Crews who inspect concrete dams, bridge piers and facades now work from ropes or scaffolds. They need a negative pressure wall-climbing robot that drives up the concrete, shows them the surface and carries a small test tool. Two people bring it to the wall by hand, through 600 mm access hatches. It works outdoors in sun and rain.

A 50 m tended tether brings 380 V DC from the crew's ground unit and ends in a 6 mm screw link. It is also the lifeline. Neither loss of the supply nor loss of any one source of holding force may drop the robot.

The maker is a small special-machine builder. It can't lay up composites, and any tooling must pay back within the first year's robots.

| Need | Target or limit |
|---|---|
| Volume | 60 a year |
| Works cost | under 12,000 euros |
| Tool | 5 kg, fixed by four M5 on a 60 mm square |
| Speed up a wall, with tool | 20 m/min |
| Grip on dry vertical concrete | 1.5 times the loaded weight |
| Surface steps crossed | 3 mm |
| Live 1080P view | settable to 650 mm ahead of the robot's centre |
| Running without the supply | 20 min at a mean 1,100 W |
| Body with running gear | 620 x 600 x 250 mm at most |
| Mass without tool | 16 kg |
| Pull of the tether | 2,000 N along the wall, 900 N off it |
| Lift at any one handhold | 210 N |
| Air temperature | -20 to 50 °C |

# The design

**What the wall asks**

Adding up the pieces gives about 17.5 kg, over the 16 kg aim, so I size for 22.5 kg with the tool, or 221 N. With a friction of 0.6 on dry concrete, a reserve of 1.5 needs 221 x 1.5 / 0.6 = 553 N on the tyres. Climbing also drags the seal along the wall; I allow 70 N, so the wheels must push with about 290 N.

**A chamber that closes over steps**

The body is 556 x 386 mm. Inside its seal lie 0.166 m², so 5 kPa pulls with 830 N. A stiff rubber lip would bridge a 3 mm step and leak beside it. I use soft foam, 19 mm wide and 25 mm high, squeezed to half under an aluminium carrier ring. A loose sleeve of coated fabric takes the rubbing. Vents keep the foam at outside pressure, so the suction doesn't crush it. At 3 kPa the foam bears 0.031 m² x 3,000 = 93 N, which leaves 740 N on the tyres and 440 N of grip.

**Three fans, because one may stop**

A mean gap of 1.2 mm round 1.6 m of seal leaks 1.6 x 0.0012 x 91 m/s x 0.64 = 0.112 m³/s. Two holes that draw cooling air through the body add 0.008. One large fan could move that, but its failure would drop the robot. Three fans of 40 l/s stand in a row, each over a silicone flap that shuts when its fan stops.

An axial stage gives too little pressure at this size, so the impellers are radial: 72 mm, nine swept vanes, milled from 7075. At 33,000 rpm the tips run at 124 m/s, and I expect 0.345 x 1.2 x 124² = 6.4 kPa. Mesh, screen and flap cost about 1.4 kPa, which leaves 5. Each fan needs some 470 W, or 0.14 N m; its motor is rated 0.2 N m.

With one fan stopped, the others rise to about 52 l/s, where I expect 6.2 kPa of them, and the vacuum falls to 6.2 - 1.4 x (52/40)² = 3.8 kPa. That still grips with (0.166 x 3,800 - 93) x 0.6 = 320 N.

**Wheels outside, motors along the flank**

Wheels inside the seal would need four sealed wells, since the chamber's roof lies only 17 mm over the wall and a tyre is 90 mm high. Outside, they leave the roof whole and make the robot 544 mm wide. It steers by driving its sides at different speeds.

A coaxial motor, brake and planetary gear would reach about 112 mm inward and take the room of battery and converters. A worm turns the drive by 90 degrees, so the motor lies along the flank in a low housing.

Each wheel needs 290 x 0.045 / 4 = 3.3 N m. Gears of 17 and 56 teeth and a two-start worm on 40 teeth make 66 to 1. The motor's 0.18 N m then gives 0.18 x 66 x 0.68 = 8 N m, and 4,700 rpm gives 20 m/min. A one-start worm would come nearer to holding by itself, but its mesh would pass about 56% of the work against 72%. I take the two-start worm, and a spring-applied brake that holds 0.1 x 66 = 6.6 N m against 2.5 N m of weight.

At 8 N m the worm thrusts with 8 / 0.02 = 400 N on a 2.4 kN bearing. The worm is hardened 42CrMo4; the bronze wheel is bought.

**A thin roof held by ribs**

On a smooth, tight wall the fans may reach 6.7 kPa, so the frame must take 1,110 N and each wheel about 255 N at the axle. When the robot drives across the wall, its weight adds 55 N at the tread, so the 12 mm axle sees (255 x 53 + 55 x 45) / 170 = 94 MPa at its outer bearing.

A plain roof plate 8 mm thick would sag about 1 mm between the wheels and weigh 4.4 kg. A 3 mm plate with two side ribs and two cross beams weighs about 2.7 kg. The ribs also hold the wheel drivers and fill the cover's open sides.

The wheel's load tips each gear case inward. A spacer 60.5 mm above the plate meets this with 255 x 93.5 / 60.5 = 394 N and passes it to the rib's solid end.

**The view ahead**

Two 1080P cameras sit in a head on a 14 x 1.5 mm tube of 7075. A motor at the root would add mass and a seal for a joint that is set before the climb, so both joints are friction clamps. The root needs under 2 N m and slips at about 14 N m. At that torque the tube sees 12,000 / 167 = 72 MPa, so a knock up or down turns the boom before it bends the tube. The head needs 0.1 N m and slips at about 2 N m.

**Lifeline and handholds**

The tether locks into a closed eye in a 10 mm hook of 7075, whose tongue reaches in to the rear cross beam. The nylon handle loop stands on four metal posts. With 210 N at the middle of a 356 mm side, it sees 18,700 / 1,045 = 18 MPa. The loop's four studs rise to 222 mm, above the antennas at 210 mm, so with the boom level the robot can lie on its back.

**What 60 a year will pay for**

An injection mould for a 440 mm cover can't pay back in 60 pieces. The cover is ASA sheet drawn over one raised tool, then routed. The tyres need the only other mould. Tower, console, fan outlets, end walls and camera housing are sintered nylon, which needs no tool. Plates are laser-cut, housings milled, and fan seats and mounts turned. Gear cases are milled too, with three of their four bearing seats bored in the block.

**Power and leads**

A 3,500 W converter feeds a 48 V bus on board. With every motor at its rating the bus needs 59 A, or 2.8 kW. A 44.4 V, 8.4 Ah battery joins through ideal diodes, so it takes over without switching. A two-way 24 V converter feeds the wheels and returns braking power to the fans. One button stops the wheels and leaves the fans running.

Motor leads pass the ribs in split grommets. The camera leads run inside the boom and are drawn through by their small plugs.

**Building and opening it**

Drives are built aside, and so are the fans' motors with their impellers. The drives go on the base plate first, then the frame, hook, posts, fans, battery and boards. Rim and skirt follow, then end walls, cover, console, tower, handle, boom and wheels. Notches in the cover let it drop over leads that are already plugged in.

The skirt is the wear part and comes off with 36 screws. A drive comes off whole, but needs the skirt off for its foot screws and the cover off for its spacer screw. The battery also lies under the cover, below handle and boom. I accept that for a cover without a hatch to leak; charging is done in place.

**Check against the brief**

- Volume: met; two moulding tools serve all 60. That both pay back within the first year isn't shown until they are quoted.
- Cost: not costed. The formed cover, printed nylon and bought worm wheels serve it, but prices for all pieces and the assembly must be added up before release.
- Tool: met; four M5 on 60 mm, with 5 kg in the grip sum.
- Speed: to be tested; 20 m/min by the ratio. The motor's 0.18 N m is high for its size; at 0.08 N m a wheel would still get 3.6 N m against 3.3.
- Grip: to be tested; 440 / 221 = 2.0 by estimate. At a friction of 0.4, as on wet concrete, 296 N barely covers a climb, and 0.6 kg more battery uses up the 6 N to spare. With a fan stopped too, (0.166 x 3,800 - 93) x 0.4 = 215 N is less than the weight, and the robot slides into its lifeline. The hanging tether isn't in the sum, so it must be tended.
- Steps of 3 mm: to be tested.
- View: met with the boom end on top and the boom level, at 230 + 472 + 53 = 755 mm. It can't be reset on the wall. With the hook end on top, as the lifeline needs, the cameras look down the wall and the view ahead is missed. That end needs a camera too, still to be drawn, unless the buyer lets the crew watch the way up by eye; I have no answer yet.
- 20 minutes: missed; the pack's own 40 mohm waste 25 W at 25 A, so 373 Wh / 1,125 W is 19.9 min even when new and warm, with no reserve for cold or age. An empty pack lets go of the wall, so before release it must grow by what its cells lose to both, and that adds mass. How much, and whether it still fits between fans and wheel drivers, is to be worked out; the model still lacks this larger battery. At full suction the fans' shafts alone take 1,410 W, so it lasts under 16 min.
- One failure: missed on wet concrete, where a stopped fan lets the robot slide. There two fans must hold over (221 / 0.4 + 93) / 0.166 = 3.9 kPa, and more with a heavier battery, so stronger fans are to be worked out. On dry concrete, to be tested for a lost supply and for a stopped fan. The 48 V bus and the skirt are single; if either fails, only the lifeline holds, and from below it can't. So the tether comes taut from above, over a pulley on an anchor no more than 25 m over a ground unit at the foot, to a robot that backs up the wall with its hook end on top. The pulley, which isn't in the model yet, is to go out in the robot's box; with 2,000 N in each of the two strands, it and the anchor must bear 4,000 N. How the foot end locks in a fall, without crushing the 380 V cores, is to be worked out before release. A drop test with the tool must then show that the tether clears wheels and boom and pulls the hook with 2,000 N at most, and a spray test that the rear air filters, which face upward on such a climb, keep the rain out.
- Size: met, 556 x 544 x 222 mm for body and wheels; hook, wire guide and boom reach beyond it. Carried end on with the boom level, it passes a 600 mm hatch, even a round one, as its diagonal is 588 mm.
- Mass: missed by about 1.5 kg on the estimate, before the battery grows. Would the buyer accept that, as two people carry it? Release waits for the answer.
- Tether pull: to be tested; the hook's 47 mm neck sees 900 x 51 / 783 = 59 MPa off the wall, and its eye shears at 2,000 / 116 = 17 MPa along it, both far under the yield of 7075, about 500 MPa. The plate and beam behind it need a pull test.
- Handhold: not shown; the 18 MPa at 210 N must still be set against what sintered PA12 bears at 50 °C in the sun, and under lasting load.
- Temperature: to be tested. At 50 °C and full torque the wheel motors may reach their 120 °C limit, and the driver then slows the robot. In a climb with the tool their housings stay at 50 + 39 = 89 °C by estimate; how long full torque may last is to be worked out.

design.py (build123d, millimetres) builds the pieces and their assembly, and ends with product, the parts list, where each made piece names the folder of its shop programs. Its other words: bodies: what moves as one, the first standing still; joins: how the copies of a body hold; joints: a tree, each at 0 in the pose drawn; stops: copies that meet at the end of a range; couples: gears, screws, belts and cables; rolls: how it runs on the floor; cables: drawn only; order: each copy with the way it comes from, and how far; show: about six seconds of the product at work; along: threaded on before the wire is fixed; yearly: how many are made in a year; spec: the ratings, loads, sizes and flows of such a product; drives: what moves each axis; tools: tool points with their payload. Part 1 of 5:

FILE: design.py
"""Negative pressure wall-climbing robot: four worm-driven wheels, three suction fans and a camera boom.

X points to the boom, Y to the left, Z away from the wall. Pairs of signs (sx, sy) name the corners.
"""

import functools
import math

from build123d import *


# Standard holes and screws
PITCH = {2.5: 0.45, 3: 0.5, 4: 0.7, 5: 0.8, 6: 1, 8: 1.25}  # ISO 261 coarse
CLEAR = {2.5: 2.9, 3: 3.4, 4: 4.5, 5: 5.5, 6: 6.6, 8: 9}  # ISO 273 medium
SINK = 2.24  # ISO 10642 head, times the thread
PILOT, SMALL_PILOT, SMALL_CLEAR = 2.3, 1.7, 2.6  # for 2.9 mm and 2.2 mm tapping screws in nylon
LEAD_IN = 0.4
GASKET_T, GASKET_GAP, TAPE_W = 3, 2, 5  # every seal of closed-cell foam is squeezed by a third

# Base plate and skirt
CORNER_X, CORNER_Y, RIM_R = 171, 86, 107  # centre and radius of the outline's corners
BASE_Z, BASE_T, BASE_EDGE = 17, 3, 0.3  # both edges of the outline are broken
FLOOR = BASE_Z + BASE_T  # top of the base plate
SKIRT_IN, SKIRT_W, CARRIER_T, FABRIC_T, FOAM_T = 4, 19, 3, 0.5, 25  # the skirt's foam and its carrier, from the outline; the foam's free height
SKIRT_FOLD, SKIRT_VENT = 1, 3  # slack in each fold of the sleeve, with which the skirt follows the wall by 10 mm
CARRIER_Z = BASE_Z - 2 * FABRIC_T - CARRIER_T
RIM_IN, RIM_H, RIM_FLOOR, RIM_RIB, RIM_BEAD = 64.5, 17, 3, 2.5, 3
RIM_SCREW_R, RIM_STEP, RIM_PAD, RIM_PAD_H = 94, 15, 13, 13
RIM_END_Y, RIM_END_SCREW, RIM_MID_SCREW, RIM_SIDE_X, RIM_SIDE_SCREW = 55, 69, 28, 32, 12
ANCHOR_X, ANCHOR_PITCH = 249, 35  # three M6 under hook and payload bracket
PORT_X, PORT_Y = 44, -52  # pressure taps
BLEED, BLEED_D, MESH_D, MESH_T = (154, 55), 10, 80, 0.4  # two holes draw 8 l/s of cooling air through the bay and the fans; a mesh lies under each inlet

# Side ribs, cross beams and end walls
RIB_X, RIB_Y, RIB_T, RIB_SKIN = 172, 143, 6, 2
RIB_FOOT_X = (-141, -62, 0, 62, 141)
BEAM_X, BEAM_H, BEAM_W, BEAM_T = 161, 50, 30, 5  # angle 50 x 30 x 5
BEAM_MIDDLE, BEAM_FOOT_X, BEAM_FOOT_Y, BEAM_END_Z = BEAM_X + BEAM_T / 2, 172, (-132, -95, -30, 0, 30, 95, 132), (12, 44)
BEAM_HOLE_Z, BEAM_HOLE_D, BEAM_HOLE_PITCH, BEAM_PORT_D, PAIR_PORT, TETHER_PORT = 27, 25, 32, 20, 94, 122
BEAM_DOWEL, TONGUE_X, TONGUE_Y = (184, 112), 182, (-40, -15, 15, 40)  # four M6 hold the hook's tongue on the rear beam
WALL_Y, WALL_R, WALL_T, SILL, SILL_T = 93, 58, 3, 75, 4  # the sill lies under the cover's edge
WALL_SCREW, FOOT_SCREW = (209, 127), (225, 70)
FILTER_D, FILTER_Y, FILTER_Z, LEG_Y, LEG_Z, LEG_W, LEG_T = 30, 19.5, 50, 48, 56, 16, 10  # in the rear wall: the cooling air's filters, and seats for the console's legs

# Cover, by its outer face
COVER_T = 2.5  # a 4 mm sheet once formed
CROWN_X, CROWN_Y, CROWN_R, CROWN_Z, CROWN_EDGE, COVER_DRAFT = 160, 80, 60, 135, 24, 6
WING_X, WING_Y, WING_Z, WING_EDGE = 177, 152.5, 124, 6
WING_SCREW_X = (-102, 0, 102)
COVER_HOLE = 4  # lets the cover grow in the sun
DECK_R, DECK_Z, DECK_SLOPE, DECK_EDGE = 60, 148, 50, 8
DECK_SCREW, DIMPLE_D, DIMPLE_H = (57, 41), 18, 1.5
WELL_D, WELL_Z, WELL_DRAFT, WELL_BORE = 101, 110, 8, 85
NOTCH_X, NOTCH_HALF, NOTCH_R = 200, 54, 7  # under tower and console, open downward: the cover drops over their leads

# Handle
POST_X, POST_Y, POST_D, POST_TOP = 178, 61, 18, 157
HANDLE_Y, HANDLE_Z, HANDLE_D, HANDLE_BEND = 86, 178, 22, 26
HANDLE_TOP = HANDLE_Z + HANDLE_D / 2
HEIGHT = 222
PILLAR_D, STUB_SHOULDER, BAR_Z = 8, 12, 85  # a tommy bar holds posts and pillars while they are screwed on
POST_FOOT, HANDLE_LOW = FLOOR + BEAM_T, HANDLE_Z - HANDLE_D / 2

# Wheels
AXLE_X, AXLE_Z, DRIVE_Y = 153, 45, 177  # the worm wheel's centre
TYRE_D, TYRE_W, WHEEL_D, WHEEL_IN = 2 * AXLE_Z, 65, 74, 30  # the tyre starts WHEEL_IN outboard of the worm
TREAD_ROWS, TREAD_RIBS, TREAD_DEPTH = 30, 9, 1.5
HUB_IN, HUB_L, WHEEL_WALL = 2, 20, 2
SLEEVE_D = 16

# Wheel drive, from the worm wheel's centre: x toward the robot's end, y outboard, z up
CASE_BACK, CASE_END, CASE_HALF, CASE_TOP = -41, 26, 17, 46
CASE_FOOT = FLOOR - AXLE_Z
WORM_M, WORM_D, WORM_L, WORM_STARTS, WHEEL_TEETH, WHEEL_FACE = 1, 16, 20, 2, 40, 10
WORM_PITCH = math.pi * WORM_M
WORM_LEAD = WORM_STARTS * WORM_PITCH
WORM_ANGLE = math.degrees(math.atan(WORM_STARTS * WORM_M / WORM_D))
WORM_Z = (WORM_D + WORM_M * WHEEL_TEETH) / 2
SPUR_M, PINION_TEETH, SPUR_TEETH, SPUR_X, SPUR_FACE = 0.5, 17, 56, -37, 6
MOTOR_Z = WORM_Z - SPUR_M * (PINION_TEETH + SPUR_TEETH) / 2
SPUR_PLAY, WORM_PLAY = 0.05, 0.14  # taken off the tooth thickness
AXLE_BEARING, WORM_BEARING, SEAL = (12, 28, 8), (6, 19, 6), (16, 22, 3)  # 6001, an angular contact bearing and a G lip seal
AXLE_D, AXLE_SEAT, WORM_SEAT = AXLE_BEARING[0], 5.5, 14  # where the bearings begin
AXLE_OUT = AXLE_SEAT + AXLE_BEARING[2]
WORM_OUT = WORM_SEAT + WORM_BEARING[2]
AXLE_END = WHEEL_IN + HUB_IN + HUB_L
GEAR_ROOM, SPUR_ROOM, SPUR_ROOM_X = 45, 30.4, -27
LID_T, LID_SIDE, LID_SCREW, END_PLAY = 3, 49, 19.5, 0.2
PLUG_D, PLUG_L = 22, 4  # M22 x 1
PLATE_T = 4
PLATE_SCREWS, PLATE_DOWELS = ((-12.5, 41.5), (12.5, 41.5), (0, -19)), ((-12.5, -10), (12.5, -10))
PLATE_DOWEL_HOLES = (3.02, 3.1)  # the first places the plate, the second only keeps it from turning
CASE_SCREWS, CASE_DOWELS = ((-32, -11), (-32, 8), (21.5, 8)), ((-24, -1), (21.5, -1))
SPACER_X, SPACER_Z, SPACER_D = -12, 35.5, 16
MOTOR_D, MOTOR_L, MOTOR_SHAFT, MOTOR_BOSS, MOTOR_PCD, MOTOR_ROTOR = 32, 58, 4, 10, 19, (16, 30)  # with its encoder
BRAKE_D, BRAKE_L, BRAKE_PCD, BRAKE_DISC, BRAKE_SCREW_SEAT = 30, 14, 23, (18, 4), 11.3  # on the motor's back
HOUSING_END, HOUSING_TOP, HOUSING_OUT, HOUSING_T, HOUSING_BACK, HOUSING_EDGE = -120, 28, 18, 2, 1.6, 3
HOUSING_R, HOUSING_BOSS, HOUSING_THREAD = 4.2, 9, 7
HOUSING_BOSS_X = (-88, -56)
HOUSING_FEET, HOUSING_LID_SCREWS = [(x, 6) for x in HOUSING_BOSS_X], [(x, CASE_FOOT + HOUSING_BOSS / 2) for x in HOUSING_BOSS_X]
MOTOR_PAD = (50, 14, 0.75)  # between the motor and the housing's back, squeezed to 0.4
LEAD_X, LEAD_Z, LEAD_SLOT, LEAD_LIP, GROMMET_GRIP = -106, -14, (18, 9), 1.8, 0.45  # the motor's leads pass lid and rib with their plugs on
MOTOR_LEADS = {"brake": (-6, 2), "sensors": (-2.8, 3), "U": (0.4, 1.9), "V": (3, 1.9), "W": (5.6, 1.9)}  # place in the grommets, and diameter
KEY, KEY_DEEP, HUB_KEY_DEEP = 4, 2.5, 1.8  # DIN 6885 for 12 mm
SMALL_KEY, SMALL_KEY_DEEP, SMALL_HUB_KEY_DEEP, SMALL_KEY_X = 2, 1.2, 1, -30  # DIN 6885 for 6 mm

# Fans, heights from the base plate
FAN_PITCH, FAN_D, FAN_TIE_PCD = 114, 86, 108
FAN_X = (-FAN_PITCH, 0, FAN_PITCH)
INLET_D, SCREEN_T, FLAP_D, FLAP_T = 70, 1.5, 64, 1
SEAT_Z = GASKET_GAP + SCREEN_T
STOP_D, STOP_BOSS, STOP_LAND, STOP_TOP, STOP_T, FLAP_LIFT, FLAP_GRIP = 56, 7, 12, 9, 1.5, 7, 0.2
FAN_BORE, EYE_D, EYE_Z, SHROUD_Z = 82, 36, 22, 27
IMPELLER_D, IMPELLER_Z, IMPELLER_BACK, VANES, VANE_T, TIP_GAP = 72, 33.5, 2, 9, 1.2, 1
LAND_D, IMPELLER_TOP = 32, 36  # the land on its back, which is spot-drilled to balance it
NOSE_D, NOSE_Z, NOSE_SCREW_Z, SHAFT_END_Z, SHAFT_COLLAR = 13, 18, 20.7, 15, 8
MOUNT_Z, MOUNT_TOP, CUP_D, CUP_TOP, CUP_NOTCH = 37.5, 47.5, 41, 68, (6, 4)  # the motor mount's web and its cup
GUIDE_VANES, GUIDE_T, GUIDE_D, GUIDE_R = 18, 1.5, (44, 80), 2.7
RING_Z, RING_TOP, RING_BORE, RING_THROAT = 45, 68, 83, 73
FAN_POST_L = 60
OUTLET_TOP, POD_D, POD_Z, POD_TOP, DOME_TOP, TIE_Z = 85.5, 46, 62, 80, 101, 67
WELL_SEAL, POST_SEAL = (90, 84), (POST_D + 8, POST_D - 2.4)  # outside and inside
FAN_MOTOR_D, FAN_MOTOR_L, FAN_MOTOR_Z, FAN_MOTOR_BOSS, FAN_SHAFT, FAN_MOTOR_PCD = 36, 48, 41.5, 12, 5, 25

# Boom; on its pieces x runs along the tube and y along the hinge
ROOT_X, ROOT_Z, BOOM_ANGLE, BOOM_L = 230, 190, 44, 472
TUBE_D, TUBE_WALL, TUBE_START, TUBE_END = 14, 1.5, 36, 434
BRIDGE_END, BRIDGE_HALF, BRIDGE_Z, BRIDGE_WEB = 262, 31, 170, 200
ROOT_HUB_D, ROOT_HUB_HALF, ROOT_PIN_D, ROOT_NECK, ROOT_NECK_L, ROOT_SOCKET_L, ROOT_LUG = 34, 14, 26, 20, 48, 68, 12
ROOT_CAP_R, ROOT_CAP_EAR, ROOT_SCREW_X, ROOT_LOCK_ANGLE = 19, 5, 24, 125
CLAMP_GAP, PIN_PLAY, SIDE_PLAY = 0.6, 0.04, 0.3
BRIDGE_SCREW = (195, 20)
HEAD_HUB_D, HEAD_HUB_HALF, HEAD_PIN_D, HEAD_NECK = 29, 13, 16, 18
SLEEVE_START, SLEEVE_CLAMP_L, SLEEVE_EAR, SLEEVE_SCREWS, SLEEVE_SCREW_Z = -63, 24, 15, (-57, -46), 10.5
FORK_HALF, FORK_R, FORK_WALL_X, FORK_WALL_TOP, FORK_END, FORK_SCREW_Z = 29, 15, 16, 8, 30, 11.3
CAMERA_R, CAMERA_Y, CAMERA_LOW, CAMERA_WALL, CAMERA_LID_T = 23, 33, -28, 2.5, 2
CAMERA_X = FORK_END + CAMERA_R
CAMERA_LID_SCREW, CAMERA_HOLES, WINDOW_D = (17, 19), 22, 20

# Tower and radio
TOWER_END, TOWER_HALF, SHELL_T, TAB_HALF, TAB_T, TAB_RIB = 225.5, 63.5, 2.5, 104, 2, 6
RADIO_END, RADIO_HALF, RADIO_Z, RADIO_SCREW = 263, 62.5, 130, (215, 37)
ANTENNA_X, ANTENNA_Z, ANTENNA_TOP, VENT = 235, 157, HEIGHT - 12, (235, -42)  # on its back the robot lies on the guard stubs, not on the paddles

# Console
CONSOLE_END, CONSOLE_HALF, CONSOLE_TOP, PLINTH_END, PLINTH_TOP = -244, 63, 124, -224, 141
STRIP_X, STRIP_W, STRIP_L, STRIP_T = -234.5, 15, 108, 2
STRIP_GASKET_T, STRIP_GAP, STRIP_BOSS = 1.5, 1, 5  # the strip seats on four bosses, which set its gasket's squeeze
BUTTON_Y, STRIP_SCREW_Y, CHARGE_Y = (-44, -20, 3, 47), (-32, -8.5), 25
DISPLAY, DISPLAY_SIZE, PUCK = (-208, -14), (16, 56, 3), (-210, 39)
SOCKET_Y, SOCKET_Z, SOCKET_D, SOCKET_FLAT = 48, 91, 17, 7.7

# Tether hook and payload bracket
HOOK_T, HOOK_HEAD, HOOK_HEAD_R, PIN_Y, PIN_X, PIN_L = 10, (-359, 40), 17.5, 7, -346, 76
FOOT_IN = 236
PAYLOAD_H, PAYLOAD_T, PAYLOAD_SQUARE, PAYLOAD_Z = 90, 5, 60, 50

# Electrics
BATTERY, BATTERY_Y, STRAP_X, STRAP_T, STRAP_W, STRAP_FOOT = (270, 48, 76), 96, 90, 2, 30, 15
BATTERY_STOP, BATTERY_STOPS = 12, [(sx * (BATTERY[0] / 2 + 3.3), BATTERY_Y + sy * 15) for sx in (1, -1) for sy in (1, -1)]
CONVERTER, CONVERTER_X, DRIVE_SUPPLY, DRIVE_SUPPLY_X, SUPPLY_Y = (160, 50, 40), -70, (80, 50, 28), 92, -104
ESC, ESC_Y, LUG = (50, 26, 14), -62, 5
TRAY_X, TRAY_Y, TRAY_W, TRAY_T, TRAY_LEG, BOARD_LIFT = 168, -92, 68, 2, BEAM_H, 6
TRAY_LEGS, TRAY_END_Y = ((31, -118), (-57, -64), (57, -64)), -108  # its ends lie on the cross beams
BOARD_T, BOARD_EDGE = 1.6, 4
POWER_BOARD, POWER_X, CONTROL_BOARD, CONTROL_X = (140, 66), -94, (92, 66), 28
COMPUTER, COMPUTER_X, DRIVER_BOARD, DRIVER_Z = (85, 56), 123, (132, 60), 81
POWER_PLUGS = {"tether": (-55, -10), "tether return": (-55, -25.5), "battery": (-55, 10), "battery return": (-55, 25.5), "fan 1": (-19, 23.5), "fan 2": (-6, 23.5), "fan 3": (7, 23.5),
               "drive": (20, 23.5), "status": (-27, -28), "control": (48, -24), "radio": (49, -11), "computer": (62, -6)}
CONTROL_PLUGS = {"supply": (-39, -12), "status": (-39, 0), "payload": (-39, 14.5), "fan 1": (-30, 27), "fan 2": (-9, 27), "fan 3": (31, 27), "pack": (-1, 27), "left": (12, 27), "right": (-30, -27),
                 "stop": (-18, -27), "button 1": (-8, -27), "button 2": (1, -27), "display": (14, -27), "tag": (28, -27), "enable": (40, -8), "computer": (40, 14),
                 "sensor 1": (28, 0), "sensor 2": (-26, 10)}
DRIVER_PLUGS = {"supply": (-16, 23), "bus": (14, 23), "phases": (56, -13), "sensors": (59, 9), "brake": (41, -23.3)}  # the last three stand at both ends
EARTH = (-203, -90)
TRAY_Z = FLOOR + TRAY_LEG
BOARD_Z = TRAY_Z + TRAY_T + BOARD_LIFT

SIDES = (1, -1)
CORNERS = ((1, 1), (1, -1), (-1, 1), (-1, -1))
LOW = (Align.CENTER, Align.CENTER, Align.MIN)
HIGH = (Align.CENTER, Align.CENTER, Align.MAX)
UP, DOWN = (0, 0, 1), (0, 0, -1)


def tan(angle):
    return math.tan(math.radians(angle))


def cos(angle):
    return math.cos(math.radians(angle))


def polar(radius, angle, x=0, y=0):
    return x + radius * math.cos(math.radians(angle)), y + radius * math.sin(math.radians(angle))


def four(x, y):
    return [(sx * x, sy * y) for sx, sy in CORNERS]


def board_holes(size):
    return four(size[0] / 2 - BOARD_EDGE, size[1] / 2 - BOARD_EDGE)


def at(point, z=UP, x=None):
    """A place whose z points along z, and x along x."""
    return Location(Plane(origin=point, z_dir=z, x_dir=x or ((0, 0, 1) if abs(z[0]) > 0.99 else (1, 0, 0))))


def block(x0, x1, y0, y1, z0, z1, mode=Mode.ADD):
    with Locations(((x0 + x1) / 2, (y0 + y1) / 2, (z0 + z1) / 2)):
        Box(abs(x1 - x0), abs(y1 - y0), abs(z1 - z0), mode=mode)


def section(*points):
    """Half of a round piece's section, as (radius, z), for revolving about z."""
    return Plane.XZ * Face(Wire.make_polygon([Vector(r, z) for r, z in points]))


def bore(places, d, depth, point=False):
    """Holes that run from each place down its z; point leaves the drill's cone."""
    with Locations(*places):
        add(Solid.revolve(section((0, 0), (d / 2, 0), (d / 2, -depth), (0, -depth - 0.3 * d * point)), 360, Axis.Z), mode=Mode.SUBTRACT)


def drilled_depth(d, depth):
    return depth + 2 * PITCH[d]


def tapped(places, d, depth):
    """Blind threads, with the tap drill's extra depth."""
    bore(places, d - PITCH[d], drilled_depth(d, depth), point=True)
    bore(places, d, depth)


def countersunk(places, d, depth):
    with Locations(*places):
        add(Solid.revolve(section((0, 0), (SINK * d / 2, 0), (CLEAR[d] / 2, (CLEAR[d] - SINK * d) / 2), (CLEAR[d] / 2, -depth), (0, -depth)), 360, Axis.Z), mode=Mode.SUBTRACT)


def lead_in(places, d):
    with Locations(*places):
        Cone(d / 2 - 1, d / 2 + LEAD_IN, 1 + LEAD_IN, align=HIGH, mode=Mode.SUBTRACT)


def bush(outside, inside, length, edge=0.3):
    with BuildPart() as ring:
        Cylinder(outside / 2, length, align=LOW)
        Cylinder(inside / 2, length, align=LOW, mode=Mode.SUBTRACT)
        chamfer(ring.edges().filter_by(GeomType.CIRCLE), edge)
    return ring.part


def flat_ring(outside, inside, thickness):
    with BuildPart() as ring:
        with BuildSketch():
            Circle(outside / 2)
            Circle(inside / 2, mode=Mode.SUBTRACT)
        extrude(amount=thickness)
    return ring.part


def round_corners(sketch, points, radius):
    """Rounds the corners nearest to the points, as a cutter leaves them."""
    fillet([sketch.vertices().sort_by_distance((*p, 0))[0] for p in points], radius)


def half_tooth(module, teeth, play, r):
    """Half the angle that an involute tooth of 20 degrees fills at the radius r."""
    pitch = module * teeth / 2
    base = pitch * cos(20)
    involute = lambda r: math.tan(math.acos(min(base / r, 1))) - math.acos(min(base / r, 1))
    return math.degrees((math.pi * module / 2 - play) / 2 / pitch + involute(pitch) - involute(r))


def gear_face(module, teeth, play):
    """The first tooth lies on +x."""
    pitch = module * teeth / 2
    base, tip, root = pitch * cos(20), pitch + module, pitch - 1.25 * module
    half = functools.partial(half_tooth, module, teeth, play)
    low = max(base, root)
    edges = []
    for a in (360 * k / teeth for k in range(teeth)):
        on = lambda r, way, turn=a: polar(r, turn + way * half(r))
        for way in SIDES:
            edges.append(Edge.make_three_point_arc(on(low, way), on(pitch, way), on(tip, way)))
            if low > root:
                edges.append(Edge.make_line(on(root, way), on(low, way)))
        edges.append(Edge.make_three_point_arc(on(tip, -1), polar(tip, a), on(tip, 1)))
        edges.append(Edge.make_three_point_arc(on(root, 1), polar(root, a + 180 / teeth), on(root, -1, a + 360 / teeth)))
    return Face(Wire(edges))


RIM_ARC_SCREWS = [polar(RIM_SCREW_R, RIM_STEP * (k + 0.5), CORNER_X, CORNER_Y) for k in range(90 // RIM_STEP)]
RIM_CORNER_SCREWS = [*RIM_ARC_SCREWS, (CORNER_X + RIM_SCREW_R, RIM_END_SCREW)]
RIM_PADDED_SCREWS = [*RIM_CORNER_SCREWS, (RIM_SIDE_SCREW, CORNER_Y + RIM_SCREW_R)]
RIM_MIDDLE_SCREW = (CORNER_X + RIM_SCREW_R, RIM_MID_SCREW)
SKIRT_SCREWS = [p for q in (*RIM_PADDED_SCREWS, RIM_MIDDLE_SCREW) for p in four(*q)]
ANCHOR_Y = (-ANCHOR_PITCH, 0, ANCHOR_PITCH)
FAN_TIES = [polar(FAN_TIE_PCD / 2, 45 + 90 * k) for k in range(4)]
RIB_INSET = COVER_T + GASKET_GAP
RIB_H, RIB_END = WING_Z - RIB_INSET - FLOOR, WING_X + (WING_Z - SILL) * tan(COVER_DRAFT) - RIB_INSET / cos(COVER_DRAFT)
STRAP_HOLE = BATTERY[1] / 2 + STRAP_T + STRAP_FOOT - 5
STRAP_SCREWS = [(sx * STRAP_X, BATTERY_Y + sy * STRAP_HOLE) for sx, sy in CORNERS]
SUPPLY_SCREWS = [(x + dx, SUPPLY_Y + dy) for x, size in ((CONVERTER_X, CONVERTER), (DRIVE_SUPPLY_X, DRIVE_SUPPLY)) for dx, dy in four(size[0] / 2 + LUG, size[1] / 2 - LUG)]
ESC_SCREWS = [(x + s * (ESC[0] / 2 + LUG), ESC_Y) for x in FAN_X for s in SIDES]
TRAY_SCREWS = [*TRAY_LEGS, *((s * BEAM_MIDDLE, TRAY_END_Y) for s in SIDES)]
BEAM_SCREWS = [(s * BEAM_FOOT_X, y) for s in SIDES for y in BEAM_FOOT_Y]
FAN_POSTS = [(x + dx, dy) for x in FAN_X for dx, dy in FAN_TIES]
PRESSURE_TAPS = [(s * PORT_X, PORT_Y) for s in SIDES]
COMPUTER_HOLES = [(x - 10, y) for x, y in four(29, 24.5)]  # 58 x 49, as on single-board computers
BOARD_SCREWS = [(x + dx, TRAY_Y + dy) for x, size in ((POWER_X, POWER_BOARD), (CONTROL_X, CONTROL_BOARD)) for dx, dy in board_holes(size)]
COMPUTER_SCREWS = [(COMPUTER_X + dx, TRAY_Y + dy) for dx, dy in COMPUTER_HOLES]

BEAM_DOWELS = [(s * BEAM_DOWEL[0], s * BEAM_DOWEL[1]) for s in SIDES]
TONGUE_SCREWS = [(-TONGUE_X, y) for y in TONGUE_Y]

# Holes of the base plate by diameter: plain, tapped and for dowels; and the countersunk ones
BASE_HOLES = {
    CLEAR[3]: [*four(*DECK_SCREW), *((x, s * (RIB_Y + RIB_T / 2)) for x in RIB_FOOT_X for s in SIDES), *SKIRT_SCREWS],
    CLEAR[4]: [*BEAM_SCREWS, EARTH],
    CLEAR[6]: [*((s * ANCHOR_X, y) for s in SIDES for y in ANCHOR_Y), *TONGUE_SCREWS],
    CLEAR[8]: four(POST_X, POST_Y),
    BLEED_D: four(*BLEED)[:2],
    INLET_D: [(x, 0) for x in FAN_X]}
BASE_THREADS = {
    3: [*(p for q in (WALL_SCREW, FOOT_SCREW) for p in four(*q)), *TRAY_LEGS, *BATTERY_STOPS, *STRAP_SCREWS, *SUPPLY_SCREWS, *ESC_SCREWS, *PRESSURE_TAPS],
    4: FAN_POSTS}
BASE_DOWELS = {d: [*four(AXLE_X + x, DRIVE_Y + y), beam] for d, (x, y), beam in zip(PLATE_DOWEL_HOLES, CASE_DOWELS, BEAM_DOWELS)}
BASE_SINKS = {d: [p for x, y in points for p in four(AXLE_X + x, DRIVE_Y + y)] for d, points in ((4, CASE_SCREWS), (3, HOUSING_FEET))}


# Chassis and skirt

def outline(inset=0):
    return RectangleRounded(2 * (CORNER_X + RIM_R - inset), 2 * (CORNER_Y + RIM_R - inset), RIM_R - inset, mode=Mode.PRIVATE)


def make_base_plate():
    """The roof of the suction chamber."""
    with BuildPart() as plate:
        with BuildSketch():
            add(outline())
        extrude(amount=BASE_T)
        chamfer(plate.edges().filter_by(Plane.XY), BASE_EDGE)
        for d, points in (*BASE_HOLES.items(), *BASE_THREADS.items(), *BASE_DOWELS.items()):
            bore(upright(points, BASE_T), d, BASE_T)
        for d, points in BASE_SINKS.items():
            countersunk([at((*p, 0), DOWN) for p in points], d, BASE_T)
    return plate.part


def skirt_ring(sketch):
    """A section, drawn about the middle of the skirt's width, carried all round."""
    with BuildPart(mode=Mode.PRIVATE) as ring:
        profile = Plane.XZ * Pos(X=RIM_R - SKIRT_IN - SKIRT_W / 2) * sketch.face()
        for k, corner in enumerate(((CORNER_X, CORNER_Y), (-CORNER_X, CORNER_Y), (-CORNER_X, -CORNER_Y), (CORNER_X, -CORNER_Y))):
            with Locations(Pos(corner) * Rot(Z=90 * k)):
                add(Solid.revolve(profile, 90, Axis.Z))
                add(Solid.extrude(profile, (0, -2 * (CORNER_X if k % 2 else CORNER_Y), 0)))
    return ring.part


def make_skirt_carrier():
    """The rim screws draw it up from above and clamp the sleeve's hems. The skirt comes off with it in one piece, and uncovers the drives' screws."""
    with BuildPart() as carrier:
        with BuildSketch():
            add(outline(SKIRT_IN))
            add(outline(SKIRT_IN + SKIRT_W), mode=Mode.SUBTRACT)
            with Locations(*SKIRT_SCREWS):
                Circle(3 / 2, mode=Mode.SUBTRACT)
        extrude(amount=CARRIER_T)
    return carrier.part


def make_skirt_foam():
    """A strip with its ends butted, drawn as it lies squeezed. At 3 kPa it takes 90 N of the suction, and the tyres the rest."""
    with BuildSketch() as strip:
        with Locations((0, FABRIC_T)):
            Rectangle(SKIRT_W, CARRIER_Z - FABRIC_T, align=(Align.CENTER, Align.MIN))
    return skirt_ring(strip.sketch)


def make_skirt_sleeve():
    """Limp fabric round foam and carrier; its two hems lie on each other under the base plate, and their notches round the corners aren't drawn"""
    with BuildSketch() as loop:
        for inset, top, mode in ((0, BASE_Z, Mode.ADD), (FABRIC_T, CARRIER_Z + CARRIER_T, Mode.SUBTRACT)):
            with Locations((0, inset)):
                Rectangle(SKIRT_W + 2 * (FABRIC_T - inset), top - inset, align=(Align.CENTER, Align.MIN), mode=mode)
            with Locations((0, CARRIER_Z / 2)):
                SlotCenterToCenter(SKIRT_W + 2 * (FABRIC_T + SKIRT_FOLD), CARRIER_Z - 2 * inset, mode=mode)
    with BuildPart() as sleeve:
        add(skirt_ring(loop.sketch))
        bore(upright(SKIRT_SCREWS, BASE_Z), CLEAR[3], 2 * FABRIC_T)
        # Vents in the outer fold keep the foam at the pressure outside, so the suction lays the sole on the wall and doesn't crush the foam
        vents = [((CORNER_X + RIM_R) * x, (CORNER_Y + RIM_R) * y, CARRIER_Z / 2) for x, y in (polar(1, 90 * k) for k in range(4))]
        bore([at(p, (p[0], p[1], 0), UP) * Pos(Z=SKIRT_IN) for p in vents], SKIRT_VENT, SKIRT_IN)
    return sleeve.part


def rim_pads(places):
    with Locations(*places):
        Box(RIM_PAD, RIM_PAD, RIM_PAD_H, align=LOW)
        Cylinder(CLEAR[3] / 2, RIM_PAD_H, align=LOW, mode=Mode.SUBTRACT)


def rim_ribs(places):
    """Ribs that run out along x from the corner's centre, or from the line between two centres."""
    with BuildPart(mode=Mode.PRIVATE) as rib:
        with BuildSketch(Plane.XZ):
            Polygon((RIM_IN, 0), (RIM_R - 1, 0), (RIM_R - 1, RIM_FLOOR + RIM_BEAD), (RIM_R - 6, RIM_H), (RIM_IN, RIM_H), align=None)
        extrude(amount=RIM_RIB / 2, both=True)
    with Locations(*places):
        add(rib.part)


def rim_corner(hand):
    """About the corner's centre: six ribbed cells round the bend, and one on the end."""
    low, start = RIM_END_Y - CORNER_Y, AXLE_X + CASE_END + 0.5 - CORNER_X
    with BuildPart() as rim:
        with BuildSketch():
            Circle(RIM_R)
            Circle(RIM_IN, mode=Mode.SUBTRACT)
            Rectangle(RIM_R, RIM_R, align=Align.MIN, mode=Mode.INTERSECT)
            with Locations((RIM_IN, low)):
                Rectangle(RIM_R - RIM_IN, -low, align=Align.MIN)
        extrude(amount=RIM_FLOOR)
        revolve(section((RIM_R - RIM_BEAD, 0), (RIM_R, 0), (RIM_R, RIM_FLOOR + RIM_BEAD), (RIM_R - RIM_BEAD, RIM_FLOOR + RIM_BEAD)), Axis.Z, 90)
        block(RIM_R - RIM_BEAD, RIM_R, low, 0, 0, RIM_FLOOR + RIM_BEAD)
        rim_ribs([Rot(Z=a) for a in range(0, 90, RIM_STEP)] + [Pos(Y=low + RIM_RIB / 2)])
        rim_pads([Rot(Z=a + RIM_STEP / 2) * Pos(X=RIM_SCREW_R) for a in range(0, 90, RIM_STEP)] + [Pos(RIM_SCREW_R, RIM_END_SCREW - CORNER_Y)])
        split(bisect_by=Plane.YZ.offset(start))
        if hand < 0:
            mirror(about=Plane.XZ, mode=Mode.REPLACE)
    return rim.part


def make_rim_corner_left():
    return rim_corner(1)


def make_rim_corner_right():
    return rim_corner(-1)


def make_rim_side():
    """Two cells between the motor housings; x runs outward."""
    with BuildPart() as rim:
        block(RIM_IN, RIM_R, -RIM_SIDE_X, RIM_SIDE_X, 0, RIM_FLOOR)
        block(RIM_R - RIM_BEAD, RIM_R, -RIM_SIDE_X, RIM_SIDE_X, 0, RIM_FLOOR + RIM_BEAD)
        rim_ribs([Pos(Y=2 * k * RIM_SIDE_SCREW) for k in (-1, 0, 1)])
        rim_pads([Pos(RIM_SCREW_R, s * RIM_SIDE_SCREW) for s in SIDES])
    return rim.part


RIB_DRIVER_HOLES = [(x, y + DRIVER_Z - FLOOR) for x, y in board_holes(DRIVER_BOARD)]
RIB_LEAD_HOLES = [(s * (AXLE_X + LEAD_X), AXLE_Z + LEAD_Z - FLOOR) for s in SIDES]
RIB_SPACER_HOLES = [(s * (AXLE_X + SPACER_X), AXLE_Z + SPACER_Z - FLOOR) for s in SIDES]
RIB_BEAM_HOLES = [(s * BEAM_MIDDLE, z) for s in SIDES for z in BEAM_END_Z]
RIB_FRAME, RIB_BOSS, RIB_POCKET_R = 5, 9, 5


def wing_section(inset, low):
    """Across the cover's wing, as (x, z), inset from its outer face."""
    with BuildSketch(mode=Mode.PRIVATE) as wing:
        with Locations((0, low)):
            half = WING_X + (WING_Z - low) * tan(COVER_DRAFT) - inset / cos(COVER_DRAFT)
            Trapezoid(2 * half, WING_Z - inset - low, 90 - COVER_DRAFT, align=(Align.CENTER, Align.MIN))
        fillet(wing.vertices().group_by(Axis.Y)[-1], WING_EDGE - inset)
    return wing.sketch


def make_side_rib():
    """Drawn flat: y is its height, and z = 0 its outer face. Above the sill it fills the cover's wing."""
    with BuildPart() as rib:
        with BuildSketch():
            Rectangle(2 * RIB_END, SILL - FLOOR, align=(Align.CENTER, Align.MIN))
            with Locations((0, -FLOOR)):
                add(wing_section(RIB_INSET, SILL))
        extrude(amount=RIB_T)
        with BuildSketch(Plane.XY.offset(RIB_T)) as pockets:
            with Locations((0, RIB_H / 2)):  # the solid ends take each spacer's load to a cross beam
                Rectangle(2 * (AXLE_X + SPACER_X) - SPACER_D, RIB_H - 2 * RIB_FRAME)
            fillet(pockets.vertices(), RIB_POCKET_R + 0.5)
            roots = [(x, y, RIB_FRAME if y < DRIVER_Z - FLOOR else RIB_H - RIB_FRAME) for x, y in RIB_DRIVER_HOLES]
            for x, y, root in roots:  # fingers from the frame carry the driver board, clear of its leads
                with Locations((x, root)):
                    SlotCenterToCenter(2 * abs(y - root), RIB_BOSS - 1, rotation=90, mode=Mode.SUBTRACT)
            round_corners(pockets, [(x + s * (RIB_BOSS - 1) / 2, root) for x, y, root in roots for s in SIDES], RIB_POCKET_R + 0.5)
            bosses = [(0, RIB_FRAME), *((x, RIB_H - RIB_FRAME) for x in WING_SCREW_X)]
            with Locations(*bosses):
                Circle(RIB_BOSS - 2, mode=Mode.SUBTRACT)
            round_corners(pockets, [(x + s * (RIB_BOSS - 2), y) for x, y in bosses for s in SIDES], RIB_POCKET_R + 0.5)
            with Locations(*RIB_LEAD_HOLES):  # room for the grommets' flanges
                SlotOverall(*(size + 2 * LEAD_LIP + 1 for size in LEAD_SLOT))
        extrude(amount=RIB_SKIN - RIB_T, mode=Mode.SUBTRACT)
        with BuildSketch():
            with Locations(*RIB_LEAD_HOLES):
                SlotOverall(*LEAD_SLOT)
        extrude(amount=RIB_T, mode=Mode.SUBTRACT)
        for d, points in ((3, RIB_DRIVER_HOLES), (CLEAR[5], RIB_SPACER_HOLES), (CLEAR[3], RIB_BEAM_HOLES)):
            bore([(*p, RIB_T) for p in points], d, RIB_T)
        tapped([at((x, 0, RIB_T / 2), (0, -1, 0)) for x in RIB_FOOT_X] + [at((x, RIB_H, RIB_T / 2), (0, 1, 0)) for x in WING_SCREW_X], 3, 8)
    return rib.part


def make_wing_seal():
    """Foam tape up the rib's ends and along its top, drawn at its free thickness."""
    with BuildPart() as seal:
        with BuildSketch(Plane.XZ):
            add(wing_section(RIB_INSET - GASKET_T, SILL + GASKET_T))
            add(wing_section(RIB_INSET, SILL), mode=Mode.SUBTRACT)
        extrude(amount=RIB_T / 2, both=True)
        bore([(x, 0, WING_Z) for x in WING_SCREW_X], 3, RIB_INSET)
    return seal.part


DOWEL_HOLE = 2.99
BEAM_HOLES = [(BEAM_T, k * BEAM_HOLE_PITCH, BEAM_HOLE_Z) for k in range(-2, 3)]
BEAM_PORTS = [(BEAM_T, s * y, BEAM_HOLE_Z) for y in (PAIR_PORT, TETHER_PORT) for s in SIDES]
PORT_SEAT_D, PORT_WALL, BEAM_THREAD = 26, 2, 8  # the ports are spot-faced for their grommets


def make_cross_beam():
    """With the side ribs it carries the suction from the base plate to the wheels. Its heel lies on the y axis."""
    with BuildPart() as beam:
        with BuildSketch(Plane.XZ):
            Rectangle(BEAM_W, BEAM_T, align=Align.MIN)
            Rectangle(BEAM_T, BEAM_H, align=Align.MIN)
        extrude(amount=RIB_Y, both=True)
        for points, d, depth in ((BEAM_HOLES, BEAM_HOLE_D, BEAM_T), (BEAM_PORTS, BEAM_PORT_D, BEAM_T), (BEAM_PORTS, PORT_SEAT_D, BEAM_T - PORT_WALL)):
            bore([at(p, (1, 0, 0)) for p in points], d, depth)
        bore([(BEAM_FOOT_X - BEAM_X, y, BEAM_T) for y in BEAM_FOOT_Y], 4, BEAM_T)
        bore([(POST_X - BEAM_X, s * POST_Y, BEAM_T) for s in SIDES], CLEAR[8], BEAM_T)
        bore([(TONGUE_X - BEAM_X, y, BEAM_T) for y in TONGUE_Y], CLEAR[6], BEAM_T)
        bore([(BEAM_DOWEL[0] - BEAM_X, BEAM_DOWEL[1], BEAM_T)], DOWEL_HOLE, BEAM_T)
        tapped([at((BEAM_T / 2, s * RIB_Y, z), (0, s, 0)) for s in SIDES for z in BEAM_END_Z] + [at((BEAM_T / 2, s * TRAY_END_Y, BEAM_H)) for s in SIDES], 3, BEAM_THREAD)
    return beam.part


def sill_outline(inset=0):
    return RectangleRounded(2 * (RIB_X + WALL_R - inset), 2 * (WALL_Y + WALL_R - inset), WALL_R - inset, mode=Mode.PRIVATE)


def make_end_wall():
    """Closes the body between the side ribs, bedded in sealant on them and on the base plate."""
    high = SILL - FLOOR
    screws = [(x, s * y, high) for x, y in (WALL_SCREW, FOOT_SCREW) for s in SIDES]
    with BuildPart() as wall:
        with BuildSketch():
            add(sill_outline(2))
            add(sill_outline(2 + WALL_T), mode=Mode.SUBTRACT)
            with Locations(*(p[:2] for p in screws)):
                Circle(4.8)
        extrude(amount=high)
        with BuildSketch(Plane.XY.offset(high)):
            add(sill_outline())
            RectangleRounded(2 * (CROWN_X + CROWN_R - 6), 2 * (CROWN_Y + CROWN_R - 6), CROWN_R - 6, mode=Mode.SUBTRACT)
        extrude(amount=-SILL_T)
        split(bisect_by=Plane.YZ.offset(RIB_X + 0.3))
        block(RIB_X, BEAM_X + BEAM_W + 0.5, -RIB_Y - 0.5, RIB_Y + 0.5, 0, BEAM_T + 0.5, Mode.SUBTRACT)  # clears the cross beam's corners
        for s in SIDES:  # butts on the ribs' ends
            block(RIB_X, RIB_END + 0.3, s * (RIB_Y - 0.3), s * (WALL_Y + WALL_R), 0, high, Mode.SUBTRACT)
        bore(screws, CLEAR[3], high)
        bore(screws[:2], 6, high + BASE_T - 50)
    return wall.part


SILL_END = RIB_X + WALL_R


def make_rear_wall():
    """An end wall that stands over the hook's tongue, and carries the air filters and the console's legs."""
    with BuildPart() as wall:
        add(make_end_wall())
        for y in (LEG_Y, -LEG_Y):
            block(SILL_END - 10, SILL_END, y - LEG_W / 2, y + LEG_W / 2, LEG_Z - FLOOR - 6, SILL - FLOOR)
        bore([at((SILL_END, s * LEG_Y, LEG_Z - FLOOR), (1, 0, 0)) for s in SIDES], 4, 8)  # heat-set inserts
        bore([at((SILL_END, s * FILTER_Y, FILTER_Z - FLOOR), (1, 0, 0)) for s in SIDES], FILTER_D, 10)
        block(RIB_X, SILL_END, 0.7 - RIM_END_Y, RIM_END_Y - 0.7, 0, HOOK_T + 0.3, Mode.SUBTRACT)
    return wall.part


SILL_PAD = (TOWER_END, TOWER_HALF - TAPE_W - 0.5)  # where the gasket widens under tower and console


def make_sill_gasket():
    """Closed-cell EPDM under the cover's edge, drawn at its free thickness."""
    with BuildPart() as gasket:
        with BuildSketch():
            for radius, mode in ((CROWN_R + 1.5, Mode.ADD), (CROWN_R - COVER_T - 2, Mode.SUBTRACT)):
                RectangleRounded(2 * (CROWN_X + radius), 2 * (CROWN_Y + radius), radius, mode=mode)
            with Locations((CROWN_X + CROWN_R, 0)):
                Rectangle(SILL_PAD[0] - CROWN_X - CROWN_R, 2 * SILL_PAD[1], align=(Align.MIN, Align.CENTER))
            with Locations(*((RIB_END + RIB_T / 2, s * (RIB_Y - 1)) for s in SIDES)):  # under the wings
                Rectangle(RIB_T, 2 * RIB_T + 2)
            with Locations((RIB_END, 0)):
                Rectangle(100, 400, align=(Align.MIN, Align.CENTER), mode=Mode.INTERSECT)
        extrude(amount=GASKET_T)
    return gasket.part


TONGUE_END, TONGUE_HALF, TONGUE_STEP = BEAM_X + BEAM_T + 1, 48, BEAM_X + BEAM_W + 0.5
TONGUE_RELIEFS = [(-BEAM_FOOT_X, y, HOOK_T) for y in BEAM_FOOT_Y if abs(y) < TONGUE_HALF]  # over the tips of the beam's screws
HOOK_EDGE = [  # corners of the outline, each with its radius
    (-TONGUE_END, TONGUE_HALF, 3), (-TONGUE_STEP, TONGUE_HALF, 6), (-TONGUE_STEP - 10, RIM_END_Y - 1, 6),
    (-CORNER_X - RIM_R - 1, RIM_END_Y - 1, 3.2), (-CORNER_X - RIM_R - 1, 70, 2), (-292, 70, 3), (-295, 55, 3.5), (-322, 54, 12),
    (-337, 45, 12), (-352, 54, 0), (-352, 30, 0), (-334, 29, 5), (-336, 12, 3.5), (PIN_X, 12, 1), (PIN_X, 2, 1), (-329, 1, 6),
    (-306, 21, 10), (-288, 7, 4), (-CORNER_X - RIM_R, 7, 3.5), (-CORNER_X - RIM_R, 1 - RIM_END_Y, 2),
    (-TONGUE_STEP - 10, 1 - RIM_END_Y, 6), (-TONGUE_STEP, -TONGUE_HALF, 6), (-TONGUE_END, -TONGUE_HALF, 3)]
HOOK_SLOT = (-322, 22, 14, 6.5)  # a closed eye for the tether's 6 mm screw link
PIN_D, PIN_SEAT, PIN_HOLE = 4, 12, 4.05


def rounded_polygon(corners):
    with BuildSketch(mode=Mode.PRIVATE) as shape:
        Polygon(*(c[:2] for c in corners), align=None)
        for x, y, r in corners:
            if r:
                fillet(shape.vertices().sort_by_distance((x, y, 0))[0], r)
    return shape.sketch


def make_tether_hook():
    """The tether is locked in the eye, and its slack is hung on the round head. The tongue takes a pull off the wall to the cross beam."""
    with BuildPart() as hook:
        with BuildSketch() as shape:
            add(rounded_polygon(HOOK_EDGE))
            with Locations(HOOK_HEAD):
                Circle(HOOK_HEAD_R)
            round_corners(shape, [(PIN_X - 1, HOOK_HEAD[1] + s * 12) for s in SIDES], 3.2)
            with Locations(HOOK_SLOT[:2]):
                SlotOverall(*HOOK_SLOT[2:], mode=Mode.SUBTRACT)
        extrude(amount=HOOK_T)
        block(-TONGUE_STEP, -TONGUE_END, -RIM_END_Y, RIM_END_Y, 0, BEAM_T, Mode.SUBTRACT)
        bore([(-ANCHOR_X, y, HOOK_T) for y in ANCHOR_Y] + [(*p, HOOK_T) for p in TONGUE_SCREWS], 6, HOOK_T)
        bore([(-RIM_MIDDLE_SCREW[0], s * RIM_MID_SCREW, HOOK_T) for s in SIDES], CLEAR[3], HOOK_T)
        bore(TONGUE_RELIEFS, CLEAR[4], HOOK_T)
        bore([at((PIN_X, PIN_Y, HOOK_T / 2), (-1, 0, 0))], PIN_HOLE, PIN_SEAT, point=True)
    return hook.part


def make_guide_pin():
    """Spring wire, bonded in the hook; it keeps the tether from swinging under the wheels."""
    with BuildPart() as pin:
        with Locations((0, 0, -PIN_SEAT)):
            Cylinder(PIN_D / 2, PIN_L + PIN_SEAT, align=LOW)
        chamfer(pin.edges().filter_by(GeomType.CIRCLE), 0.5)
    return pin.part


def make_payload_bracket():
    """Four M5 on a 60 mm square take the tool."""
    reach = CORNER_X + RIM_R - FOOT_IN - 2
    with BuildPart() as bracket:
        with BuildSketch(Plane.XZ):
            Rectangle(reach, PAYLOAD_T, align=Align.MIN)
            Rectangle(PAYLOAD_T, PAYLOAD_H, align=Align.MIN)
        extrude(amount=RIM_END_Y - 1, both=True)
        bore([(ANCHOR_X - FOOT_IN, y, PAYLOAD_T) for y in ANCHOR_Y], CLEAR[6], PAYLOAD_T)
        bore([(RIM_MIDDLE_SCREW[0] - FOOT_IN, s * RIM_MID_SCREW, PAYLOAD_T) for s in SIDES], CLEAR[3], PAYLOAD_T)
        bore([at((PAYLOAD_T, y, PAYLOAD_Z + z), (1, 0, 0)) for y, z in four(PAYLOAD_SQUARE / 2, PAYLOAD_SQUARE / 2)], 5, PAYLOAD_T)
    return bracket.part


# Cover and what stands on it; these pieces are drawn in the robot's own frame

def mesa(x, y, radius, low, top, draft, edge, inset):
    """A drafted block with a rounded top edge; x, y: its corner centres; radius: theirs at low."""
    r = radius - inset / cos(draft)
    with BuildPart(mode=Mode.PRIVATE) as body:
        with BuildSketch(Plane.XY.offset(low)):
            RectangleRounded(2 * (x + r), 2 * (y + r), r) if y else SlotCenterToCenter(2 * x, 2 * r)
        extrude(amount=top - inset - low, taper=draft)
        fillet(body.edges().group_by(Axis.Z)[-1], edge - inset)
    return body.part


def crown(inset, below):
    return mesa(CROWN_X, CROWN_Y, CROWN_R + below * tan(COVER_DRAFT), SILL - below, CROWN_Z, COVER_DRAFT, CROWN_EDGE, inset)


@functools.cache
def cover_form(inset=0.0, below=0.0, beyond=0.0):
    """The cover as a solid, inset from its outer face; below and beyond carry it past its trim lines."""
    low, deck_low = SILL - below, CROWN_Z - 5
    with BuildPart(mode=Mode.PRIVATE) as form:
        add(crown(inset, below))
        add(mesa(FAN_PITCH, 0, DECK_R + (DECK_Z - deck_low) * tan(DECK_SLOPE), deck_low, DECK_Z, DECK_SLOPE, DECK_EDGE, inset))
        with BuildSketch(Plane.XZ):
            add(wing_section(inset, low))
        extrude(amount=WING_Y + beyond, both=True)
        mouth = WELL_D / 2 + inset / cos(WELL_DRAFT)
        with BuildSketch(Plane.XZ, mode=Mode.PRIVATE) as well:
            Polygon((0, WELL_Z - inset), (mouth - (DECK_Z - WELL_Z + inset) * tan(WELL_DRAFT), WELL_Z - inset), (mouth - inset * tan(WELL_DRAFT), DECK_Z - inset),
                    (WELL_D / 2 + 5, DECK_Z - inset), (WELL_D / 2 + 5, DECK_Z + 1), (0, DECK_Z + 1), align=None)
            fillet(well.vertices().sort_by_distance((mouth, DECK_Z - inset, 0))[0], 3.5 - inset)
            fillet(well.vertices().sort_by_distance((mouth, WELL_Z - inset, 0))[0], 3.5 + inset)
        with Locations(*((x, 0) for x in FAN_X)):
            add(Solid.revolve(well.sketch.face(), 360, Axis.Z), mode=Mode.SUBTRACT)
        with Locations(*((x, y, DECK_Z - inset) for x, y in four(*DECK_SCREW))):
            dimple = DIMPLE_D / 2 + inset * tan(22.5)
            Cone(dimple - DIMPLE_H, dimple, DIMPLE_H, align=HIGH, mode=Mode.SUBTRACT)
    return form.part


COVER_SCREWS = [(x, s * (RIB_Y + RIB_T / 2), WING_Z) for x in WING_SCREW_X for s in SIDES] + [(x, y, DECK_Z - DIMPLE_H) for x, y in four(*DECK_SCREW)]

def make_cover():
    with BuildPart() as cover:
        add(cover_form())
        add(cover_form(COVER_T, 1, 1), mode=Mode.SUBTRACT)
        split(bisect_by=Plane.XY.offset(SILL + GASKET_GAP))
        bore([(x, 0, DECK_Z) for x in FAN_X], WELL_BORE, 50)
        bore([(x, y, DECK_Z) for x, y in four(POST_X, POST_Y)], POST_D + 2, 30)
        bore(COVER_SCREWS, COVER_HOLE, 5)
        with BuildSketch(Plane.XY.offset(SILL)):
            with Locations(*((s * (NOTCH_X + 20), 0) for s in SIDES)):
                RectangleRounded(40, 2 * NOTCH_HALF, NOTCH_R)
        extrude(amount=CROWN_Z - SILL, mode=Mode.SUBTRACT)
    return cover.part


def make_well_seal():
    return flat_ring(*WELL_SEAL, GASKET_T)


def make_post_seal():
    """Stuck under the cover, it grips the post."""
    return flat_ring(*POST_SEAL, GASKET_T)


def notch_seal(start, half):
    """Foam tape on the cover, round a notch and under the walls of what stands over it; drawn at its free thickness."""
    with BuildPart() as seal:
        add(crown(-GASKET_T, 0))
        add(crown(0, 1), mode=Mode.SUBTRACT)
        block(start, SILL_END, -half, half, SILL + GASKET_T, DECK_Z, Mode.INTERSECT)
        block(start + TAPE_W, SILL_END, TAPE_W - half, half - TAPE_W, SILL, DECK_Z, Mode.SUBTRACT)
    return seal.part


def make_tower_seal():
    return notch_seal(TOWER_START, TOWER_HALF)


def make_console_seal():
    return notch_seal(CONSOLE_START, CONSOLE_HALF)


def stand_on_sill(sx):
    """The flat feet of tower or console, which the end wall's screws hold, and room for the cover and the seals."""
    for s in SIDES:
        block(sx * (CROWN_X + CROWN_R - 8), sx * (SILL_END - 0.5), s * SILL_PAD[1], s * TAB_HALF, SILL, SILL + TAB_T)
        block(sx * (FOOT_SCREW[0] + 3), sx * (FOOT_SCREW[0] + 3 + SHELL_T), s * SILL_PAD[1], s * TAB_HALF, SILL, SILL + TAB_RIB)  # stiffens the foot past its screw
    block(sx * CROWN_X, sx * (SILL_PAD[0] + 0.3), -SILL_PAD[1] - 0.3, SILL_PAD[1] + 0.3, SILL, SILL + GASKET_GAP, Mode.SUBTRACT)
    bore([(sx * FOOT_SCREW[0], s * FOOT_SCREW[1], SILL + TAB_T) for s in SIDES], CLEAR[3], TAB_T)
    add(crown(-GASKET_GAP, 1), mode=Mode.SUBTRACT)


TOWER_START = POST_X + HANDLE_D / 2 + 0.5
CONSOLE_START = TOWER_START + 4
RADIO_WINDOW = (50, RADIO_Z + 4)  # half width and sill of the way from tower to radio
CABLE_SLOT, SLOT_SEAL_T, CAMERA_CABLE = (210, 248, 9), 4, 2.4  # under the root hub


def make_tower():
    with BuildPart() as tower:
        block(TOWER_START, TOWER_END, -TOWER_HALF, TOWER_HALF, SILL, BRIDGE_Z)
        fillet(tower.edges().filter_by(Axis.X).group_by(Axis.Z)[-1], 3)
        block(TOWER_START + SHELL_T, TOWER_END - SHELL_T, SHELL_T - TOWER_HALF, TOWER_HALF - SHELL_T, SILL, BRIDGE_Z - SHELL_T, Mode.SUBTRACT)
        block(TOWER_START, BRIDGE_WEB + 0.5 + SHELL_T, -BRIDGE_HALF - 3, BRIDGE_HALF + 3, POST_TOP - 10, BRIDGE_Z)
        block(TOWER_START, BRIDGE_WEB + 0.5, -BRIDGE_HALF - 0.5, BRIDGE_HALF + 0.5, POST_TOP, BRIDGE_Z, Mode.SUBTRACT)  # the bridge's web sits here
        bore([(BRIDGE_SCREW[0], s * BRIDGE_SCREW[1], POST_TOP) for s in SIDES], 4, 8)  # heat-set inserts
        block(TOWER_END - SHELL_T, TOWER_END, -RADIO_WINDOW[0], RADIO_WINDOW[0], RADIO_WINDOW[1], BRIDGE_Z - SHELL_T, Mode.SUBTRACT)
        block(CABLE_SLOT[0], TOWER_END, -CABLE_SLOT[2], CABLE_SLOT[2], BRIDGE_Z - SHELL_T, BRIDGE_Z, Mode.SUBTRACT)
        bore([(RADIO_SCREW[0], s * RADIO_SCREW[1], BRIDGE_Z) for s in SIDES], CLEAR[3], SHELL_T)
        stand_on_sill(1)
    return tower.part


def make_slot_seal():
    """Closes the slot in the roof, a little over its size; the camera leads are pushed in along its slit, and swing in it."""
    start, end, half = CABLE_SLOT
    with BuildPart() as seal:
        with BuildSketch():
            with Locations(((start + end) / 2, 0)):
                Rectangle(end - start + 3, 2 * half + 3)
            with Locations((end - 4, 0)):
                Rectangle(end - start, 0.6, align=(Align.MAX, Align.CENTER), mode=Mode.SUBTRACT)
            with Locations((ROOT_X, 0)):
                SlotOverall(2 * CAMERA_CABLE + 0.3, CAMERA_CABLE + 0.1, rotation=90, mode=Mode.SUBTRACT)
        extrude(amount=SLOT_SEAL_T)
    return seal.part


RADIO_MODULE, RADIO_MODULE_X, RADIO_MODULE_HOLES = (30, 66, 16), 243, 26


def make_radio_housing():
    """The sealant between it and the tower isn't drawn"""
    roof = BRIDGE_Z - SHELL_T
    with BuildPart() as housing:
        block(TOWER_END, RADIO_END, -RADIO_HALF, RADIO_HALF, RADIO_Z, BRIDGE_Z)
        fillet(housing.edges().filter_by(Axis.Y).group_by(Axis.X)[-1], 5)
        block(TOWER_END, RADIO_END - 3, SHELL_T - RADIO_HALF, RADIO_HALF - SHELL_T, RADIO_Z + SHELL_T, roof, Mode.SUBTRACT)
        for s in SIDES:  # tongues under the tower's roof
            block(RADIO_SCREW[0] - 4, TOWER_END + 3, s * RADIO_SCREW[1] - 4, s * RADIO_SCREW[1] + 4, roof - 9, roof)
        bore([(RADIO_SCREW[0], s * RADIO_SCREW[1], roof) for s in SIDES], PILOT, 9)
        block(TOWER_END, CABLE_SLOT[1], -CABLE_SLOT[2], CABLE_SLOT[2], roof, BRIDGE_Z, Mode.SUBTRACT)
        bore([at((ANTENNA_X, s * RADIO_HALF, ANTENNA_Z), (0, s, 0)) for s in SIDES], CLEAR[6], SHELL_T)
        bore([(*VENT, BRIDGE_Z)], 10.3, SHELL_T)
        bore([(RADIO_MODULE_X, s * RADIO_MODULE_HOLES, RADIO_Z + SHELL_T) for s in SIDES], CLEAR[3], SHELL_T)
    return housing.part


CHARGE_PLUG, CHARGE_EARS, CHARGE_PITCH, CHARGE_PINS = (8.5, 16), (11.5, 32, 1.5), 25, 7.2  # XT60 panel socket: body, flange, pitch of its screws and of its contacts
CHARGE_SCREW_Y = [CHARGE_Y + s * CHARGE_PITCH / 2 for s in SIDES]
STRIP_HOLES = [(0, y) for y in (*STRIP_SCREW_Y, *CHARGE_SCREW_Y)]
